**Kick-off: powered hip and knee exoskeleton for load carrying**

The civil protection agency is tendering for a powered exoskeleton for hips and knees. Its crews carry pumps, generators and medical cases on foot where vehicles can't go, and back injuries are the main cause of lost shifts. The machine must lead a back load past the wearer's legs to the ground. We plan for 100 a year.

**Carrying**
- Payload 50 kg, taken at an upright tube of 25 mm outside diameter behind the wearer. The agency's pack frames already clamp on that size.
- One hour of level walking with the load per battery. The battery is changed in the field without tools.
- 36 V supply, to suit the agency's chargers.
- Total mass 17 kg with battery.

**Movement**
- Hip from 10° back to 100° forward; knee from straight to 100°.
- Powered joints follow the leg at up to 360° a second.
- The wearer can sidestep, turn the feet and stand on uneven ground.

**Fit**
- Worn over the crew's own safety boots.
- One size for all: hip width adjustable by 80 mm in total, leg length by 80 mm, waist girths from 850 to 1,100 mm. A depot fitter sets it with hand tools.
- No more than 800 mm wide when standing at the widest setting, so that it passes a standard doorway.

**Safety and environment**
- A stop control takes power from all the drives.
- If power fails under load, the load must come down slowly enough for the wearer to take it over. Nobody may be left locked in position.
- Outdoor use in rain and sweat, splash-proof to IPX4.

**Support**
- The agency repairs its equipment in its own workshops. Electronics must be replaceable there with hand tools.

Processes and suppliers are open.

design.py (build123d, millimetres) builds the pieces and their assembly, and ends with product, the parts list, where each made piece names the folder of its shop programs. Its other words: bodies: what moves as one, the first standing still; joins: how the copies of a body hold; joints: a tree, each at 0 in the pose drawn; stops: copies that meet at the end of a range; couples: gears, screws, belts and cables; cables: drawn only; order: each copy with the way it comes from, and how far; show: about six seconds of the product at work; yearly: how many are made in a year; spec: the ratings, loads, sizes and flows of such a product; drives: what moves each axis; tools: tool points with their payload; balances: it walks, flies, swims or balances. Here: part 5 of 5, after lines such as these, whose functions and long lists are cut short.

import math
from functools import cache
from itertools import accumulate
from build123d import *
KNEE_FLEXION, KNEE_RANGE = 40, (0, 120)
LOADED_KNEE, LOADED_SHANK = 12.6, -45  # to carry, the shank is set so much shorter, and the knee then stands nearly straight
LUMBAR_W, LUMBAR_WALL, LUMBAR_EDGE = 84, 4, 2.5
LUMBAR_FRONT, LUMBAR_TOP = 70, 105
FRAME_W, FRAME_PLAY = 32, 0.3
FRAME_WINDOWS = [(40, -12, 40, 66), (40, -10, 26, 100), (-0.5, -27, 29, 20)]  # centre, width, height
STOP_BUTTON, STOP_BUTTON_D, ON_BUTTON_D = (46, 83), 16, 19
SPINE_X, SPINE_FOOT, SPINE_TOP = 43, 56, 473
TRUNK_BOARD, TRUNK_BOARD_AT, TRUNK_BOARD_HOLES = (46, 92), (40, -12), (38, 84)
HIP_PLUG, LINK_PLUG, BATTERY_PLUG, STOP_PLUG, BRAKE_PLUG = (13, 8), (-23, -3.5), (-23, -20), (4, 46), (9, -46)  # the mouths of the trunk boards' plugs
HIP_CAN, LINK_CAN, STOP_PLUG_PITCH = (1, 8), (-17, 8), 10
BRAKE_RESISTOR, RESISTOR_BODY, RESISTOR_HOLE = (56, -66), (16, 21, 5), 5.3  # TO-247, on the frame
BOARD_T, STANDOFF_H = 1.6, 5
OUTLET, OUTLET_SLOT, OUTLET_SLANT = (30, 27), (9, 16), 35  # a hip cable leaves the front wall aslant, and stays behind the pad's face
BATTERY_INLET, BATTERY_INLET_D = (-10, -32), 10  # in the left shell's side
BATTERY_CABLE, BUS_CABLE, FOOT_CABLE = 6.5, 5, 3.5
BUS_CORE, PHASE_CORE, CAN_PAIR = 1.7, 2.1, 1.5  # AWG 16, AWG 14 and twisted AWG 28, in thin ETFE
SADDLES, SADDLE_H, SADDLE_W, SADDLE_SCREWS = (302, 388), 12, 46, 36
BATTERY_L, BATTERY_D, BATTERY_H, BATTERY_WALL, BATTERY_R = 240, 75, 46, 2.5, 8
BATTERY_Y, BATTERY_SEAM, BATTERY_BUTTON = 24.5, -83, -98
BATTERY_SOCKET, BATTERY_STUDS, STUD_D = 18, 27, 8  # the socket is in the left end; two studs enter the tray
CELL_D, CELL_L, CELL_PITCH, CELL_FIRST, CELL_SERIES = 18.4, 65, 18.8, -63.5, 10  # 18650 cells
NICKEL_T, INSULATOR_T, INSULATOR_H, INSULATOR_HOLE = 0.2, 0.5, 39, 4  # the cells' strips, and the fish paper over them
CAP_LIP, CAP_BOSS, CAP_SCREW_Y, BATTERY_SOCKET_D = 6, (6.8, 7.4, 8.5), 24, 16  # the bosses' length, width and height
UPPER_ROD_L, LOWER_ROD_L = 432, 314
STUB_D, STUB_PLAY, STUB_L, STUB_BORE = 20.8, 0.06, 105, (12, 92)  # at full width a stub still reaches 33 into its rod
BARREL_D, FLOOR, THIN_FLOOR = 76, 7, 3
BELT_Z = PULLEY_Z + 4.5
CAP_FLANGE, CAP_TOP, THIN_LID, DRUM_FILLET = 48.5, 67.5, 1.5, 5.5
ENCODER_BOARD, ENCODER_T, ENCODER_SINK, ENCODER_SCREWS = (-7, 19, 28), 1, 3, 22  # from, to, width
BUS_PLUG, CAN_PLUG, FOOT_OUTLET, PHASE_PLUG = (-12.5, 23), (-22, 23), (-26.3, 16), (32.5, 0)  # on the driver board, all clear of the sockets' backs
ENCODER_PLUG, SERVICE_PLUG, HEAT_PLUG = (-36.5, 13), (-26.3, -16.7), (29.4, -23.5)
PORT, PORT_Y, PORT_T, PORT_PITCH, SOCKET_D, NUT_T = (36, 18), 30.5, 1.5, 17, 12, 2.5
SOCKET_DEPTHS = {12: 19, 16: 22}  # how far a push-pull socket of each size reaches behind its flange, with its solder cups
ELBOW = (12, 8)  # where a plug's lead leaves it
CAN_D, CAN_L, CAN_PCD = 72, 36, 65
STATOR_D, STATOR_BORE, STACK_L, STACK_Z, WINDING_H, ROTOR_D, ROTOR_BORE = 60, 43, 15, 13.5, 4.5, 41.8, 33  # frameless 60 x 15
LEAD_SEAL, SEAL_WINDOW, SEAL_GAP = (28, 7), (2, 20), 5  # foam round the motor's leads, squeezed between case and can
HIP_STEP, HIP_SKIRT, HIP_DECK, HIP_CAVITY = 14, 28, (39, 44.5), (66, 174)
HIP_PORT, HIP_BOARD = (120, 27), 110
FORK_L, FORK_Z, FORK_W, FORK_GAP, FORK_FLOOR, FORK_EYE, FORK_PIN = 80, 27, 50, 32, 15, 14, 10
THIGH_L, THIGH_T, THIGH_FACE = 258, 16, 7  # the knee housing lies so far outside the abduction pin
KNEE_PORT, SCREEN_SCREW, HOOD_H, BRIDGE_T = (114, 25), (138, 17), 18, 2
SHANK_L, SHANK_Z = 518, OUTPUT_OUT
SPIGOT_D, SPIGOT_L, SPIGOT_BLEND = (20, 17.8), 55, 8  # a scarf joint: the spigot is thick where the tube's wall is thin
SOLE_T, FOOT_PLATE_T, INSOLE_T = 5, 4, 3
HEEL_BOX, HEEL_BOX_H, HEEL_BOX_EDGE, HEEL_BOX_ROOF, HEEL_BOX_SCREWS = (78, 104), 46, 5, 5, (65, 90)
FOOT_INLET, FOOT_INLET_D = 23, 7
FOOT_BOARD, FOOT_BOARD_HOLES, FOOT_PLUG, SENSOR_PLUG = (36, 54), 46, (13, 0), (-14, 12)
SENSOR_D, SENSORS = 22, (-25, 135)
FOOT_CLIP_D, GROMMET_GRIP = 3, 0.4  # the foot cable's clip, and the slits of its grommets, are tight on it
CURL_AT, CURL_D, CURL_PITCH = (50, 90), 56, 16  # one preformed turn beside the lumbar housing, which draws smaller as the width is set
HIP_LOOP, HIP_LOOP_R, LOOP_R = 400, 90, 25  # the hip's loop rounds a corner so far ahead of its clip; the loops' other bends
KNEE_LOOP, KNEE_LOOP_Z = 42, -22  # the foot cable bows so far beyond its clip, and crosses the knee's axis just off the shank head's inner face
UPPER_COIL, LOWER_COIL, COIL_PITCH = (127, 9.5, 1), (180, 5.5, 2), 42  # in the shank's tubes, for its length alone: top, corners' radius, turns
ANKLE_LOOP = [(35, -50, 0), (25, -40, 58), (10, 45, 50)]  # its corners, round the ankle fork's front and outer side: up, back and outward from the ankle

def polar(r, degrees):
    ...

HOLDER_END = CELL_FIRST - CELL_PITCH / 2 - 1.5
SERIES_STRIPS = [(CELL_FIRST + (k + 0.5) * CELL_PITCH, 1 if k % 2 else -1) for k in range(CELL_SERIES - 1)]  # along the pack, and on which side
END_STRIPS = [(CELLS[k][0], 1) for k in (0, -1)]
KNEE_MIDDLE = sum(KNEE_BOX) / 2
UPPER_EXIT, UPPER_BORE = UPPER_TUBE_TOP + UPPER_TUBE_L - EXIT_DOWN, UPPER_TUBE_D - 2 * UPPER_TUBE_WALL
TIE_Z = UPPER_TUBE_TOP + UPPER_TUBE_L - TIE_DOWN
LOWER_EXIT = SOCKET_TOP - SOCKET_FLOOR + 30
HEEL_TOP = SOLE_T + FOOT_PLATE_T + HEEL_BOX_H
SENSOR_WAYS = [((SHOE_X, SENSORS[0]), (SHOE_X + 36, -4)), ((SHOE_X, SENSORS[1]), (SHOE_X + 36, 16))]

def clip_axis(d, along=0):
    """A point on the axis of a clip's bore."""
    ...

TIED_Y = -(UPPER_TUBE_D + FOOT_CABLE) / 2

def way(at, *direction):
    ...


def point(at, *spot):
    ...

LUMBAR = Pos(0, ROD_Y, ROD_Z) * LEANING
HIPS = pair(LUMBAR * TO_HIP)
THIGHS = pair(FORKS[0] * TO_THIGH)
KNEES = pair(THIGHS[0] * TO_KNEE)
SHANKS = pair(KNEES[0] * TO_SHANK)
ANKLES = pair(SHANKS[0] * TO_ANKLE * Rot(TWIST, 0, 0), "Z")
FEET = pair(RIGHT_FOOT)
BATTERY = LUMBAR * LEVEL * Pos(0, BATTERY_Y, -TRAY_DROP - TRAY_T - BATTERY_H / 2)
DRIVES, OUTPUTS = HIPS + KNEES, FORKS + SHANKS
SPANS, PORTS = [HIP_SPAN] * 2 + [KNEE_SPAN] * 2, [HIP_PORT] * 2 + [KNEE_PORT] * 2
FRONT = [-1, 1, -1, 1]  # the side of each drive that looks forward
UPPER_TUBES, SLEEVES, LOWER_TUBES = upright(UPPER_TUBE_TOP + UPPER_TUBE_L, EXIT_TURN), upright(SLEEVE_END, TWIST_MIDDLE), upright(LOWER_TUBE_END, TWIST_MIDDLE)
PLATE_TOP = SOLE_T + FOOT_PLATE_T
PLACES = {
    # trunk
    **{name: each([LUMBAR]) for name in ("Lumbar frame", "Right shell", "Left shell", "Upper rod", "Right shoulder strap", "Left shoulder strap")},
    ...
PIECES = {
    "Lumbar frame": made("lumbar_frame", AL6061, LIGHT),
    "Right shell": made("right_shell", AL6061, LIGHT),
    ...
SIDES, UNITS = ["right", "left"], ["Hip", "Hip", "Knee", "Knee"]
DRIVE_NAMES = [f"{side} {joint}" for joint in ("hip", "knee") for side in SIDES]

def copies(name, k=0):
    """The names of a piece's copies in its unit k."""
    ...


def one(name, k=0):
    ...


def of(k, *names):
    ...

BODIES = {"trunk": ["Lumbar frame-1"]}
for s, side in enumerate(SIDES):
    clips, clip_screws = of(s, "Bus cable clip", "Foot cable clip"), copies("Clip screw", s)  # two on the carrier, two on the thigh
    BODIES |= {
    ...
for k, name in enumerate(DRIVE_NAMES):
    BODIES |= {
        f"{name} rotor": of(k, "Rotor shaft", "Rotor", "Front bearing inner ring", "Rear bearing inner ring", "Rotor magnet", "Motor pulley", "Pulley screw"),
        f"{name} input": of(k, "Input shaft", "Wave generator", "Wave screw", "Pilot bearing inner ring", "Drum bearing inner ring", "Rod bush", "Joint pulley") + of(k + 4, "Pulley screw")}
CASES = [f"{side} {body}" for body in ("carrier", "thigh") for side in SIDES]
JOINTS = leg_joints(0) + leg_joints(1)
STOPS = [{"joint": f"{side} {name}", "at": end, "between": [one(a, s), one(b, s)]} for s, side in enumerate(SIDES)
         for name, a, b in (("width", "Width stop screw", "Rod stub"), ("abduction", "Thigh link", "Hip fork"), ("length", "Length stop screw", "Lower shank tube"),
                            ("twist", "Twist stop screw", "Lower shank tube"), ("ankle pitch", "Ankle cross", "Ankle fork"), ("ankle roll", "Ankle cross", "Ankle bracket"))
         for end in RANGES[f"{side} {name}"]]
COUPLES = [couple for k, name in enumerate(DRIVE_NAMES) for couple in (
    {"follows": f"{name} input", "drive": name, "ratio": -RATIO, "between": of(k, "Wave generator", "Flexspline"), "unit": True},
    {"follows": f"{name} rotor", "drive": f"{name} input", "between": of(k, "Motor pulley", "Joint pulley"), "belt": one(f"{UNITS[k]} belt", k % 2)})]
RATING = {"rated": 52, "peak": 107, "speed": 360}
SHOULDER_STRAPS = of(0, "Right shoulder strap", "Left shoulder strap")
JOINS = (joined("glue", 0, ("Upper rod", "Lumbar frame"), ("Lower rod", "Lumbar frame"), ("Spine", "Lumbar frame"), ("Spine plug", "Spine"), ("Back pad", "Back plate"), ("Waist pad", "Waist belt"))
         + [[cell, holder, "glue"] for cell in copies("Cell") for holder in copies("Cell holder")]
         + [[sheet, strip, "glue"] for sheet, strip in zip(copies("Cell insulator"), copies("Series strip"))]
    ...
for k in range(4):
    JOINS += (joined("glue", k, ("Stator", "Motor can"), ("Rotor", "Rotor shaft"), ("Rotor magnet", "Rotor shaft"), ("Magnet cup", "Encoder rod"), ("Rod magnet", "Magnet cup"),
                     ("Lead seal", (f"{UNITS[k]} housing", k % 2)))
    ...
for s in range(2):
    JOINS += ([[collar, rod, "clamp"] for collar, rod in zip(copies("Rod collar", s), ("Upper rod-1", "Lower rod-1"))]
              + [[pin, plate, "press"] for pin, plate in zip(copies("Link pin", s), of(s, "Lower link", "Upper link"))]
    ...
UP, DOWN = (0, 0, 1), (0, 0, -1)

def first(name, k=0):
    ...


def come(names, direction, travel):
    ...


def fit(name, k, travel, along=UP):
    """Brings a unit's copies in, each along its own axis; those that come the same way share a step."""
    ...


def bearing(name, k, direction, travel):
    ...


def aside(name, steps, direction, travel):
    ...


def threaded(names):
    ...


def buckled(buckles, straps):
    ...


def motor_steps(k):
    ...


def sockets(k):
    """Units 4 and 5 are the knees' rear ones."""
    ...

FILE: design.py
def drive_steps(k):
    """Both bearings of the input shaft are pressed on at the bench, by their inner rings and with the shaft on an anvil; their outer rings slide into the pilot hub and the drum."""
    name, s, kind, out, inward = DRIVE_NAMES[k], k % 2, UNITS[k], way(DRIVES[k], *UP), way(DRIVES[k], *DOWN)
    ring, cover = first("Bearing ring", k) + fit("Ring pin", k, 6), first("Seal cover", k) + fit("Lip seal", k, 6, DOWN)
    hub = first("Output hub", k) + fit("Output pin", k, 8, DOWN)
    wave = (first("Input shaft", k) + bearing("Pilot", k, inward, 8) + fit("Rod bush", k, 8) + fit("Wave generator", k, 34) + fit("Wave screw", k, 8) + aside(f"{name} seal cover", cover, out, 22)
            + fit("Joint pulley", k, 18) + fit("Pulley screw", k + 4, 10) + bearing("Drum", k, out, 8))
    steps = (first(f"{kind} housing", s) + bearing("Output", k, inward, 14) + aside(f"{name} bearing ring", ring, inward, 6) + fit("Ring screw", k, 12) + aside(f"{name} hub", hub, out, 50) + fit("Flexspline", k, 32)
             + fit("Pilot hub", k, 35) + fit("Flexspline screw", k, 38) + fit("Circular spline", k, 12) + aside(f"{name} wave generator", wave, out, 25) + fit("Spline screw", k, 20)
             + fit("Driver standoff", k, 60) + fit("Driver board", k, 50) + fit("Driver screw", k, 52) + sockets(k) + (sockets(k + 2) + fit("Screen screw", s, 8) if k > 1 else fit("Blank plate", s, 6))
             + fit("Lead seal", k, 12) + aside(f"{name} motor", motor_steps(k), out if k > 1 else inward, 58)
             + [{"put": copies(f"{kind} belt", s), "in_place": "wound"}] + fit(f"{kind} motor screw", s, 26)  # the belt goes on slack; the motor is then drawn back, and screwed down
             + fit(f"{kind} drum", s, 24) + fit("Drum screw", k, 36)
             + fit("Encoder rod", k, 70) + fit("Magnet cup", k, 14) + fit("Rod magnet", k, 12) + fit("Encoder board", k + 4, 8, DOWN) + fit("Encoder screw", k + 4, 10)
             + fit(f"{kind} drum lid", s, 5) + fit(f"{kind} drum lid screw", s, 10) + fit(f"{kind} lid", s, 12) + fit(f"{kind} lid screw", s, 12))
    if k > 1:
        steps += fit("Motor hood", s, 18) + fit("Hood screw", s, 25) + fit("Yellow cap", s, 6) + fit("Red cap", s, 6)
    else:
        steps += fit("Belt plug", s, 6) + fit("Motor back cover", s, 6) + fit("Back cover screw", s, 16) + fit("Hip pad", s, 6)
    return steps + fit("Bridge plate", k, 5) + fit(f"{kind} bridge screw", s, 28) + fit("Plug", k, 8)


def carrier_steps(s):
    """Pins locate each piece on the next. The upper link turns on its pin, and its screws are tightened once both stubs are in their collars."""
    out, inward = way(HIPS[s], *UP), way(HIPS[s], *DOWN)
    (upper_stub, lower_stub), (lower_pin, motor_pin) = copies("Rod stub", s), copies("Link pin", s)
    lower = (first("Lower link", s) + come([lower_pin], inward, 10) + come([lower_stub], inward, 10) + fit("Lower stub screw", s, 20)
             + aside(f"{SIDES[s]} arm", first("Hip arm", s) + fit("Arm pin", s, 12), inward, 10) + fit("Lower link screw", s, 20))
    upper = first("Upper link", s) + come([one("Stub pin", s), motor_pin], inward, 12) + come([upper_stub], inward, 10) + fit("Upper stub screw", s, 20)
    return (drive_steps(s) + aside(f"{SIDES[s]} lower link", lower, inward, 40) + fit("Hip arm screw", s, 18) + aside(f"{SIDES[s]} upper link", upper, out, STUB_L + 30) + fit("Upper link screw", s, 24)
            + fit("Boss cap", s, 6))


def foot_steps(s):
    box = first("Heel box", s) + fit("Foot grommet", s, 10) + fit("Ankle bracket", s, 6) + fit("Bracket screw", s, 56)
    cross = first("Ankle cross", s) + fit("Ankle bush", s, 10)
    return (first("Foot plate", s) + come(copies("Insole", s), UP, 6) + fit("Load button", s, 6) + fit("Foot standoff", s, 10) + fit("Foot board", s, 6) + fit("Foot board screw", s, 8)
            + aside(f"{SIDES[s]} heel box", box, UP, 25) + fit("Heel box screw", s, 14) + threaded(of(s, "Instep strap", "Toe strap"))
            + buckled(copies("Foot buckle", s), of(s, "Instep strap", "Toe strap")) + threaded(of(s, "Instep pad", "Heel strap"))
            + come(copies("Sole", s), DOWN, 8) + aside(f"{SIDES[s]} cross", cross, UP, 35) + fit("Roll pin", s, 55) + fit("Pin screw", s + 4, 10))


def clip_steps(s):
    """Each clip is sprung over its cable at a mark that measures off the loop, and screwed down."""
    return fit("Bus cable clip", s, 10) + fit("Foot cable clip", s, 10) + fit("Clip screw", s, 12) + [{"put": copies("Cable tie", s), "in_place": "tied"}]


def leg_steps(s):
    side, down_shank = SIDES[s], way(SHANKS[s], -1, 0, 0)
    thigh = drive_steps(s + 2) + aside(f"{side} thigh link", first("Thigh link", s) + fit("Thigh bush", s, 12), way(KNEES[s], *DOWN), 20) + fit("Thigh screw", s, 25)
    shank = (first("Shank head", s) + fit("Upper shank tube", s, SPIGOT_L + 5, DOWN) + fit("Shank sleeve", s, 35, DOWN) + fit("Sleeve screw", s, 22) + fit("Lower shank tube", s, 125, DOWN) + fit("Length stop screw", s, 12)
             + fit("Upper shank grommet", s, 12, (0, -1, 0)) + fit("Lower shank grommet", s, 12, (0, -1, 0)))
    lower_bush, upper_bush = copies("Twist bush", s)
    ankle = first("Ankle fork", s) + fit("Thrust washer", s, 38) + come([lower_bush], way(ANKLES[s], 1, 0, 0), 38) + come([upper_bush], way(ANKLES[s], 1, 0, 0), 14)
    return (fit("Rod collar", s, 20) + fit("Collar key screw", s, 10) + fit("Collar screw", s, 20) + aside(f"{side} carrier", carrier_steps(s), way(HIPS[s], *UP), STUB_L + 10) + fit("Width stop screw", s, 14)
            + fit("Hip fork", s, 50, DOWN) + fit("Output screw", s, 20) + aside(f"{side} thigh", thigh, way(THIGHS[s], 0, 0, 1), 40) + fit("Abduction pin", s, 55) + fit("Pin screw", s, 12)
            + aside(f"{side} shank", shank, way(KNEES[s], *DOWN), 20) + fit("Output screw", s + 2, 20) + aside(f"{side} ankle", ankle, down_shank, 40) + fit("Twist stop screw", s, 16)
            + aside(f"{side} foot", foot_steps(s), down_shank, 30) + fit("Pitch pin", s, 36) + fit("Pin screw", s + 2, 10) + clip_steps(s))


def battery_steps():
    back_holder, front_holder = copies("Cell holder")
    pack = ([{"put": [back_holder]}] + come(copies("Cell"), way(BATTERY, 0, 1, 0), 20) + come([front_holder], way(BATTERY, 0, 1, 0), 16) + fit("Series strip", 0, 4) + fit("End strip", 0, 4)
            + fit("Cell insulator", 0, 6) + fit("Protection board", 0, 5))
    cap = first("Battery cap") + fit("On button", 0, 28) + fit("On button nut", 0, 24, DOWN) + fit("Battery socket", 0, 25) + fit("Battery socket nut", 0, 40, DOWN)
    return first("Battery case") + aside("cell pack", pack, (-1, 0, 0), 205) + aside("battery cap", cap, (-1, 0, 0), 15) + fit("Battery screw", 0, 12)


def trunk_steps():
    right = first("Right shell") + fit("Stop button", 0, 24) + fit("Stop button nut", 0, 20, DOWN) + fit("Trunk grommet", 0, 8)
    left = first("Left shell") + fit("Trunk grommet", 1, 8) + fit("Battery grommet", 0, 8)
    steps = (first("Lumbar frame") + fit("Upper rod", 0, 240) + fit("Lower rod", 0, 180) + fit("Spine", 0, 50) + fit("Frame set screw", 0, 14) + fit("Spine plug", 0, 14)
             + fit("Brake resistor", 0, 6) + fit("Resistor screw", 0, 12))
    for s, (board_name, shell) in enumerate((("Power board", right), ("Main board", left))):
        steps += (fit("Trunk standoff", s, 10) + fit(board_name, 0, 8) + fit("Trunk board screw", s, 8) + fit("Shell standoff", s, 10)
                  + aside(f"{SIDES[s]} shell", shell, way(HIPS[s], *UP), UPPER_ROD_L / 2 + 5) + fit("Shell screw", s, 14))
    return (steps + fit("Battery tray", 0, 6) + fit("Tray screw", 0, 14) + fit("Spine saddle", 0, 16, (1, 0, 0)) + fit("Saddle cap", 0, 16, (-1, 0, 0)) + fit("Saddle screw", 0, 16)
            + fit("Back strip", 0, 6) + fit("Back plate", 0, 6) + fit("Back plate screw", 0, 14))


def harness_steps():
    return (threaded(["Waist belt-1"]) + fit("Belt plate", 0, 5) + fit("Belt screw", 0, 12) + threaded(["Waist pad-1", *SHOULDER_STRAPS]) + fit("Strap bar", 0, 5) + fit("Strap washer", 0, 4) + fit("Strap screw", 0, 12)
            + fit("Back pad", 0, 6) + threaded(copies("Chest strap")) + buckled(copies("Chest buckle"), copies("Chest strap")) + buckled(["Waist buckle-1"], ["Waist belt-1"])
            + aside("battery", battery_steps(), DOWN, 10) + threaded(copies("Battery strap")) + buckled(copies("Battery buckle"), copies("Battery strap")) + fit("Battery plug", 0, 8))


def cable(d, *runs, finish="black rubber"):
    """Straight runs through (body, frame, corner, corner, ...), joined by bends of 3.5 diameters' radius, or of a corner's fourth number. A bend on two bodies flexes between them."""
    bodies, spots, radii = zip(*[(body, Vector(point(frame, *corner[:3])), (*corner, 3.5 * d)[3]) for body, frame, *corners in runs for corner in corners])
    ways = [(b - a).normalized() for a, b in zip(spots, spots[1:])]
    marks = [(bodies[0], spots[0], ways[0])]
    for body, here, radius, before, after in zip(bodies[1:], spots[1:], radii[1:], ways, ways[1:]):
        reach, (start, end) = radius * math.tan(math.radians(before.get_angle(after)) / 2), body if isinstance(body, tuple) else (body, body)
        marks += [(start, here - before * reach, before), (end, here + after * reach, after)] if reach > 0.1 else [(end, here, after)]
    marks.append((bodies[-1], spots[-1], ways[-1]))
    return {"d": d, "finish": finish, "through": [[body, [round(v, 2) for v in spot], [round(v, 4) for v in along]] for body, spot, along in marks]}


def drive_cables(k):
    case, frame, middle, (port_x, port_z), front = CASES[k], DRIVES[k], [HIP_BOARD, KNEE_MIDDLE][k // 2], PORTS[k], FRONT[k]
    board, back, motor = FLOOR + STANDOFF_H + BOARD_T, [HIP_DECK[0] - CAN_L, FLOOR][k // 2], SPANS[k]
    upper, lower, inside = port_x + PORT_PITCH / 2, port_x - PORT_PITCH / 2, PORT_Y + PORT_T - SOCKET_DEPTHS[SOCKET_D]
    bus, can, foot, phase, heat, encoder, service = [middle + x for x, _ in (BUS_PLUG, CAN_PLUG, FOOT_OUTLET, PHASE_PLUG, HEAT_PLUG, ENCODER_PLUG, SERVICE_PLUG)]
    winding, rise, chip = motor - STATOR_D / 2 + 1.8, motor - CAN_D / 2 - SEAL_GAP - 1.5, CAP_TOP - ENCODER_SINK - 1.5

    def bus_leads(x, side):
        """Two cores and the CAN pair, from a socket's solder cups over the capacitors to the plugs on one side of the board."""
        cores = [(BUS_CORE, (x + 1.2 * j, front * inside, port_z + 1), (x + 1.2 * j, front * 6.5, port_z + 1), (x + 1.2 * j, front * 6.5, 41.5 + 1.2 * j), (bus + 2.5 * j, side * BUS_PLUG[1], 41.5 + 1.2 * j),
                  (bus + 2.5 * j, side * BUS_PLUG[1], board)) for j in (1, -1)]
        return cores + [(CAN_PAIR, (x, front * inside, port_z - 1.5), (x, front * 3, port_z - 1.5), (x, front * 3, 36), (can, side * 12, 36), (can, side * CAN_PLUG[1], 34), (can, side * CAN_PLUG[1], board))]

    leads = bus_leads(upper, front)
    leads += [(PHASE_CORE, (winding, 2.4 * j, back + 10.5), (rise, 2.4 * j, back + 10.5), (rise, 2.4 * j, 42), (phase, 2.85 * j, 42), (phase, 2.85 * j, board)) for j in (1, 0, -1)]
    leads += [(1, (winding, -4.3, back + 10.5), (rise - 3, -4.3, back + 10.5), (rise - 3, -5, 37), (phase + 7, -5, 37), (phase + 5, -12, 37), (heat, HEAT_PLUG[1], 33), (heat, HEAT_PLUG[1], board)),
              (2, (motor - 18, 5, back + 4.5), (rise, 5, back + 4.5), (rise, 5.5, 44.5), (encoder, ENCODER_PLUG[1], 44.5), (encoder, ENCODER_PLUG[1], board)),
              (2, (18, 0, chip), (25.5, 0, chip), (30, 0, BELT_Z), (encoder - 16, 0, BELT_Z), (encoder - 8, 0, 38), (encoder, -ENCODER_PLUG[1], 30), (encoder, -ENCODER_PLUG[1], board))]  # down between the belt's runs
    if k < 2:
        leads += bus_leads(lower, -front)
    else:
        leads += [(2, (lower, front * inside, port_z), (lower, front * 3, port_z), (lower - 4, 0, 39), (foot, FOOT_OUTLET[1], 39), (foot, FOOT_OUTLET[1], board))]
        leads += [(1.5, (x, -front * inside, port_z), (x, -front * 7, port_z), (x, -front * 7, 38 + j), (service + j, SERVICE_PLUG[1], 38 + j), (service + j, SERVICE_PLUG[1], board))
                  for x, j in ((upper, 1), (lower, -1))]
    return [cable(d, (case, frame, *corners)) for d, *corners in leads]


def on_trunk_board(place):
    return TRUNK_BOARD_AT[0] + place[0], TRUNK_BOARD_AT[1] + place[1]


PLUG_Y, PLUG_OUT = PORT_Y + PORT_T + ELBOW[1], PORT_PITCH / 2 + ELBOW[0]  # where the leads leave a drive's two plugs


def clipped(s, d, along, *radius):
    """A corner on the axis of a clip, so far ahead of its middle."""
    return *clip_axis(d, FRONT[s] * along), *radius


def coil(top, r, turns):
    """Corners down a tube, a quarter turn apart."""
    return [(*polar(r, 150 + 90 * n), top - COIL_PITCH * n / 4) for n in range(4 * turns + 1)]


def hip_cable(s):
    """From the trunk's grommet through one whole turn, the slack for the width, to the clip under the hip's head."""
    carrier, y, z = f"{SIDES[s]} carrier", FRONT[s], 1 - 2 * s
    (hip_x, hip_z), (plug_x, plug_y), rear, r = HIP_PORT, on_trunk_board(HIP_PLUG), LUMBAR_FRONT + 6, CURL_D / 2
    aslant = [(x, OUTLET[0] + (x - LUMBAR_FRONT + LUMBAR_WALL / 2) / math.tan(math.radians(OUTLET_SLANT)), z * OUTLET[1]) for x in (plug_x, rear)]
    curl = [(rear - CURL_PITCH * n / 4, CURL_AT[0] + up * r, z * (CURL_AT[1] + out * r), r - 2) for n, (up, out) in enumerate(((1, -1), (1, 1), (-1, 1), (-1, -1), (1, -1)))]
    return cable(BUS_CABLE, ("trunk", LUMBAR, (plug_x, plug_y, z * OUTLET[1]), *aslant, *curl[:3]), (("trunk", carrier), LUMBAR, curl[3]), (carrier, LUMBAR, curl[4], (LUMBAR_FRONT + 10, 66, z * 205, LOOP_R)),
                 (carrier, PLACES["Bus cable clip"][s][0], clipped(s, BUS_CABLE, -25, LOOP_R), clipped(s, BUS_CABLE, 12)), (carrier, HIPS[s], *[(hip_x + PLUG_OUT + x, y * PLUG_Y, hip_z) for x in (12, 0)]))


def knee_cable(s):
    """From the clip on the hip arm in a loop before the hip and abduction joints to the clip behind the knee motor."""
    carrier, thigh, y = f"{SIDES[s]} carrier", f"{SIDES[s]} thigh", FRONT[s]
    (hip_x, hip_z), (knee_x, knee_z), (_, upper, lower) = HIP_PORT, KNEE_PORT, PLACES["Bus cable clip"][s]
    return cable(BUS_CABLE, (carrier, HIPS[s], *[(hip_x - PLUG_OUT - x, y * PLUG_Y, hip_z) for x in (0, 12)]), (carrier, upper, clipped(s, BUS_CABLE, 22)),
                 ((carrier, thigh), upper, clipped(s, BUS_CABLE, -HIP_LOOP, HIP_LOOP_R)), (thigh, lower, clipped(s, BUS_CABLE, -28, LOOP_R), clipped(s, BUS_CABLE, 15)),
                 (thigh, KNEES[s], *[(knee_x + PLUG_OUT + x, y * PLUG_Y, knee_z) for x in (12, 0)]))


def foot_cable(s):
    """From the clip on the thigh link across the knee's axis to the tie; coiled between the shank's two grommets; and in a loop round the ankle to the heel box's grommet."""
    thigh, shank, lower, ankle, foot = [f"{SIDES[s]} {body}" for body in ("thigh", "shank", "lower shank", "ankle", "foot")]
    (knee_x, knee_z), y, z, board = KNEE_PORT, FRONT[s], 1 - 2 * s, PLATE_TOP + STANDOFF_H + BOARD_T
    edge, inside, loop = knee_x - PLUG_OUT - 13, -THIGH_T - clip_axis(FOOT_CLIP_D)[2], [(up, back, z * out, LOOP_R) for up, back, out in ANKLE_LOOP]
    return cable(FOOT_CABLE, (thigh, KNEES[s], (knee_x - PLUG_OUT, y * PLUG_Y, knee_z), (edge, y * PLUG_Y, knee_z), (edge, y * PLUG_Y, inside), (edge + 6, y * 11, inside)),
                 (thigh, PLACES["Foot cable clip"][s][0], clipped(s, FOOT_CLIP_D, -12), clipped(s, FOOT_CLIP_D, KNEE_LOOP, LOOP_R)), (thigh, KNEES[s], (0, 0, KNEE_LOOP_Z)),
                 (shank, UPPER_TUBES[s], (0, TIED_Y, TIE_Z + 6), (0, TIED_Y, TIE_Z - 6), (0, -15, UPPER_EXIT + 12), (0, 3, UPPER_EXIT - 15), *coil(*UPPER_COIL), (0, 0, 63)),
                 (lower, LOWER_TUBES[s], (0, 0, LOWER_COIL[0] + 12), *coil(*LOWER_COIL), (0, 0, LOWER_EXIT + 20), (0, 0, LOWER_EXIT + 11), (0, -13, LOWER_EXIT - 5.5)),
                 (ankle, ANKLES[s], *loop[:-1]), ((ankle, foot), ANKLES[s], loop[-1]),
                 (foot, FEET[s], (FOOT_INLET, 0, HEEL_TOP + 22), (FOOT_INLET, 0, HEEL_TOP - 14), (FOOT_PLUG[0], 0, board + 10), (FOOT_PLUG[0], 0, board)))


def leg_cables(s):
    foot, z, board = f"{SIDES[s]} foot", 1 - 2 * s, PLATE_TOP + STANDOFF_H + BOARD_T
    floor, wall = PLATE_TOP + INSOLE_T / 2, -HEEL_BOX[0] / 2
    sensors = [cable(0.8, (foot, FEET[s], *[(x, z * (v + core), h) for x, v, h in (
        (*tuple(Vector(start) + (Vector(end) - Vector(start)).normalized() * (SENSOR_D / 2))[:2], floor), (*end, floor), (wall - 6, 4 * j, floor), (wall + 9, 4 * j, floor),
        (wall + 13, j * SENSOR_PLUG[1], board + 12), (SENSOR_PLUG[0], j * SENSOR_PLUG[1], board + 12), (SENSOR_PLUG[0], j * SENSOR_PLUG[1], board))]))
               for (start, end), j in zip(SENSOR_WAYS, (-1, 1)) for core in (0.5, -0.5)]
    return [hip_cable(s), knee_cable(s), foot_cable(s), *sensors]


def pack_lead(d, strip, lane, colour):
    """From a strip through its hole in the insulator, and taped along the outside of that to the edge of the protection board."""
    (x, side), face, edge = strip, CELL_L / 2 + NICKEL_T, HOLDER_END - BOARD_T / 2
    y, up = side * (face + INSULATOR_T + d / 2), math.copysign(1, lane)
    return cable(d, ("trunk", BATTERY, (x, side * (face + d / 2), -up), (x, y, 1.5 * up), (x, y, lane), (edge, y, lane), (edge, side * 29, lane)), finish=f"{colour} plastic")


def pack_leads():
    """A balance lead from each series strip, and a flat main lead from each end strip; none crosses another."""
    return ([pack_lead(0.8, strip, 5.5 + 1.5 * (k // 2), "white") for k, strip in enumerate(SERIES_STRIPS)]
            + [pack_lead(1, strip, lane, colour) for strip, lane, colour in zip(END_STRIPS, (-6, -11), ("black", "red"))])


def trunk_cables():
    """From the battery across the frame's rear window to the power board, and back through it to the main board."""
    (battery_x, _), (link_x, link_y), (can_x, can_y), (stop_x, stop_y), (brake_x, brake_y) = map(on_trunk_board, (BATTERY_PLUG, LINK_PLUG, LINK_CAN, STOP_PLUG, BRAKE_PLUG))
    face, (window_x, window_y, _, _), (resistor_x, resistor_y) = FRAME_W / 2 + STANDOFF_H + BOARD_T, FRAME_WINDOWS[-1], BRAKE_RESISTOR
    elbow, legs = (-BATTERY_L / 2 - ELBOW[1], BATTERY_SOCKET), (resistor_y + RESISTOR_HOLE - RESISTOR_BODY[1], FRAME_W / 2 + 2.5)
    leads = [(BUS_CORE, *[(x, y, z * h) for z in (1, -1) for x, y, h in ((link_x, link_y + 2.5 * j, face + 2.6), (window_x + j, window_y + 6 + j, face + 2.6))[::z]]) for j in (1, -1)]
    leads += [(CAN_PAIR, *[(x, y, z * h) for z in (1, -1) for x, y, h in ((can_x, can_y, face), (can_x, can_y, face + 10), (window_x + 6, window_y + 4, face + 10))[::z]])]
    leads += [(2, (STOP_BUTTON[0] + 3 * j, STOP_BUTTON[1] - STOP_BUTTON_D / 2, face + 3), *[(stop_x + j * STOP_PLUG_PITCH / 2, stop_y + up, face + 3) for up in (10, 0)]) for j in (1, -1)]
    leads += [(1.5, (resistor_x + 5.4 * j, *legs), (resistor_x + 5.4 * j, legs[0] - 7, legs[1]), (resistor_x + 5.4 * j, legs[0] - 7, face + 8), (brake_x + 1.5 * j, brake_y - 12, face + 4), (brake_x + 1.5 * j, brake_y, face + 4))
              for j in (1, -1)]
    return [cable(BATTERY_CABLE, ("trunk", BATTERY, (*elbow, ELBOW[0]), (*elbow, 62)), ("trunk", LUMBAR, (*BATTERY_INLET, -80), (*BATTERY_INLET, face + 4.2), (battery_x, BATTERY_INLET[1], face + 4.2))),
            *[cable(d, ("trunk", LUMBAR, *corners)) for d, *corners in leads]]


def battery_cables():
    end = HOLDER_END - 6
    return [*[cable(2.6, ("trunk", BATTERY, (end, BATTERY_SOCKET, z), (SOCKET_DEPTHS[BATTERY_SOCKET_D] - BATTERY_L / 2, BATTERY_SOCKET, z)), finish=f"{colour} plastic") for z, colour in ((2.5, "red"), (-2.5, "black"))],
            cable(1.5, ("trunk", BATTERY, (end, -4, 0), (BATTERY_BUTTON, -4, 0), (BATTERY_BUTTON, 24 - BATTERY_D / 2, 0))),
            cable(1, ("trunk", BATTERY, (HOLDER_END, 8, 0), (CELL_FIRST - 4, 8, 0)))]  # the thermistor, between the first two cells


# Rails
#   36 V (30 to 42), 30 A at most: twenty cells, ten in series -> flat leads -> protection board, woken by the on button -> battery socket -> 6.5 mm cable (2 x 2.5 mm2) -> power board
#   (a 15 A fuse for each leg). The protection board watches each pair of cells by a 0.8 mm lead, and their heat by a thermistor. The pack is charged through its socket.
#   36 V drive bus, held by the drivers to 12 A a leg: the power board's switch transistors -> 5 mm cables (2 x AWG 16 and the CAN pair, 15 A contacts) -> hip driver -> knee driver; the left leg's
#   passes the main board. Inside the cases the cores run singly. What a full pack refuses of the braking power goes to the brake resistor, which the power board switches on from 44 V (285 W, pulsed).
#   12 V, 0.1 A, and 3.3 V, 0.15 A: two step-down converters on each driver board, for its gate drivers, and for its controller and encoders. The main board and the foot boards make their own 3.3 V.
# Loads and inputs
#   Each motor (20 A at the reducer's rated torque, 41 A at its peak): the three half bridges of the driver board in its case, each over a shunt that is read both ways, by three AWG 14 leads
#   on 23 A contacts; its thermistor by a 1 mm lead.
#   Each motor encoder and joint encoder: the driver's SPI, by a 2 mm lead. The knees' capped sockets: the driver's service port, by 1.5 mm leads; the main board's and the hips' service ports stay free.
#   Two load buttons in each sole: the foot board's analogue inputs, by two 0.8 mm leads each; the foot board is fed from the knee driver behind a 0.5 A fuse, by the 3.5 mm cable through the shank.
#   Stop button: each of its two closed contacts feeds the gates of one of two pairs of switch transistors in series, by a 2 mm lead; pressed, it takes the bus from all four drives.
#   Without the bus, or without its controller, a driver's bridge is off. The hips then coast, so that the wearer can put a foot out. In the knees three more transistors short the windings (0.07 ohm,
#   190 N m s/rad at the joint): their gates draw no current, a capacitor holds them for minutes, and the motor tops it up through the bus. So a loaded knee sinks evenly, 4.5 to 10 degrees a second
#   on two legs, and the wearer takes the load over. A switch on the board, closed in the hips, disarms them. There is no holding brake, as the wearer must move without power, and no fan.
CABLES = trunk_cables() + battery_cables() + pack_leads() + [lead for k in range(4) for lead in drive_cables(k)] + leg_cables(0) + leg_cables(1)

def thigh_lead(knee, shank):
    """How far the thigh points ahead of the line from hip to ankle."""
    x, y = polar(shank, knee)
    return math.degrees(math.atan2(y, FORK_L + THIGH_L + x))


LOADED_HIP = thigh_lead(LOADED_KNEE, SHANK_L + LOADED_SHANK) - thigh_lead(KNEE_FLEXION, SHANK_L)
LOADED = {"hip": LOADED_HIP, "knee": LOADED_KNEE - KNEE_FLEXION, "ankle pitch": LOADED_KNEE - KNEE_FLEXION - LOADED_HIP, "abduction": 0, "length": LOADED_SHANK}


def leg_pose(side, hip=0, knee=0, ankle=0, abduction=0):
    """Angles from the loaded stance."""
    return {f"{side} {name}": round(stance + more, 1) for (name, stance), more in zip(LOADED.items(), (hip, knee, ankle, abduction, 0))}


def stride(swing, stance):
    lift, land = leg_pose(swing, 30, 48, 8) | leg_pose(stance), leg_pose(swing, 16, 0, -16) | leg_pose(stance, -10, 0, 10)
    return [{"move": lift, "seconds": 0.6}, {"move": land, "seconds": 0.6}]


STAND = leg_pose("right") | leg_pose("left")
HIGH_STEP = STAND | leg_pose("right", 66, 84, 16, 8)

product = {
    "name": "Powered hip and knee exoskeleton",
    "yearly": 100,
    "pieces": PIECES,
    "bodies": BODIES,
    "joins": JOINS,
    "joints": JOINTS,
    "stops": STOPS,
    "couples": COUPLES,
    "drives": [{"joint": name, "by": [one("Stator", k), one("Rotor", k)], **RATING, "brake": False} for k, name in enumerate(DRIVE_NAMES)],
    "tools": [{"on": "Spine-1", "at": point(LUMBAR, SPINE_X, SADDLES[0], 0), "payload_kg": 50}],
    "balances": True,  # the wearer keeps the balance
    "cables": CABLES,
    "order": trunk_steps() + leg_steps(0) + leg_steps(1) + harness_steps(),
    "show": ([{"move": STAND, "seconds": 0.8}] + stride("right", "left") + stride("left", "right")
             + [{"move": HIGH_STEP, "seconds": 1.2}, {"move": STAND, "seconds": 1.2}, {"move": dict.fromkeys(STAND, 0), "seconds": 0.8}]),
    "spec": {"grams": 17000, "volts": 36},
}
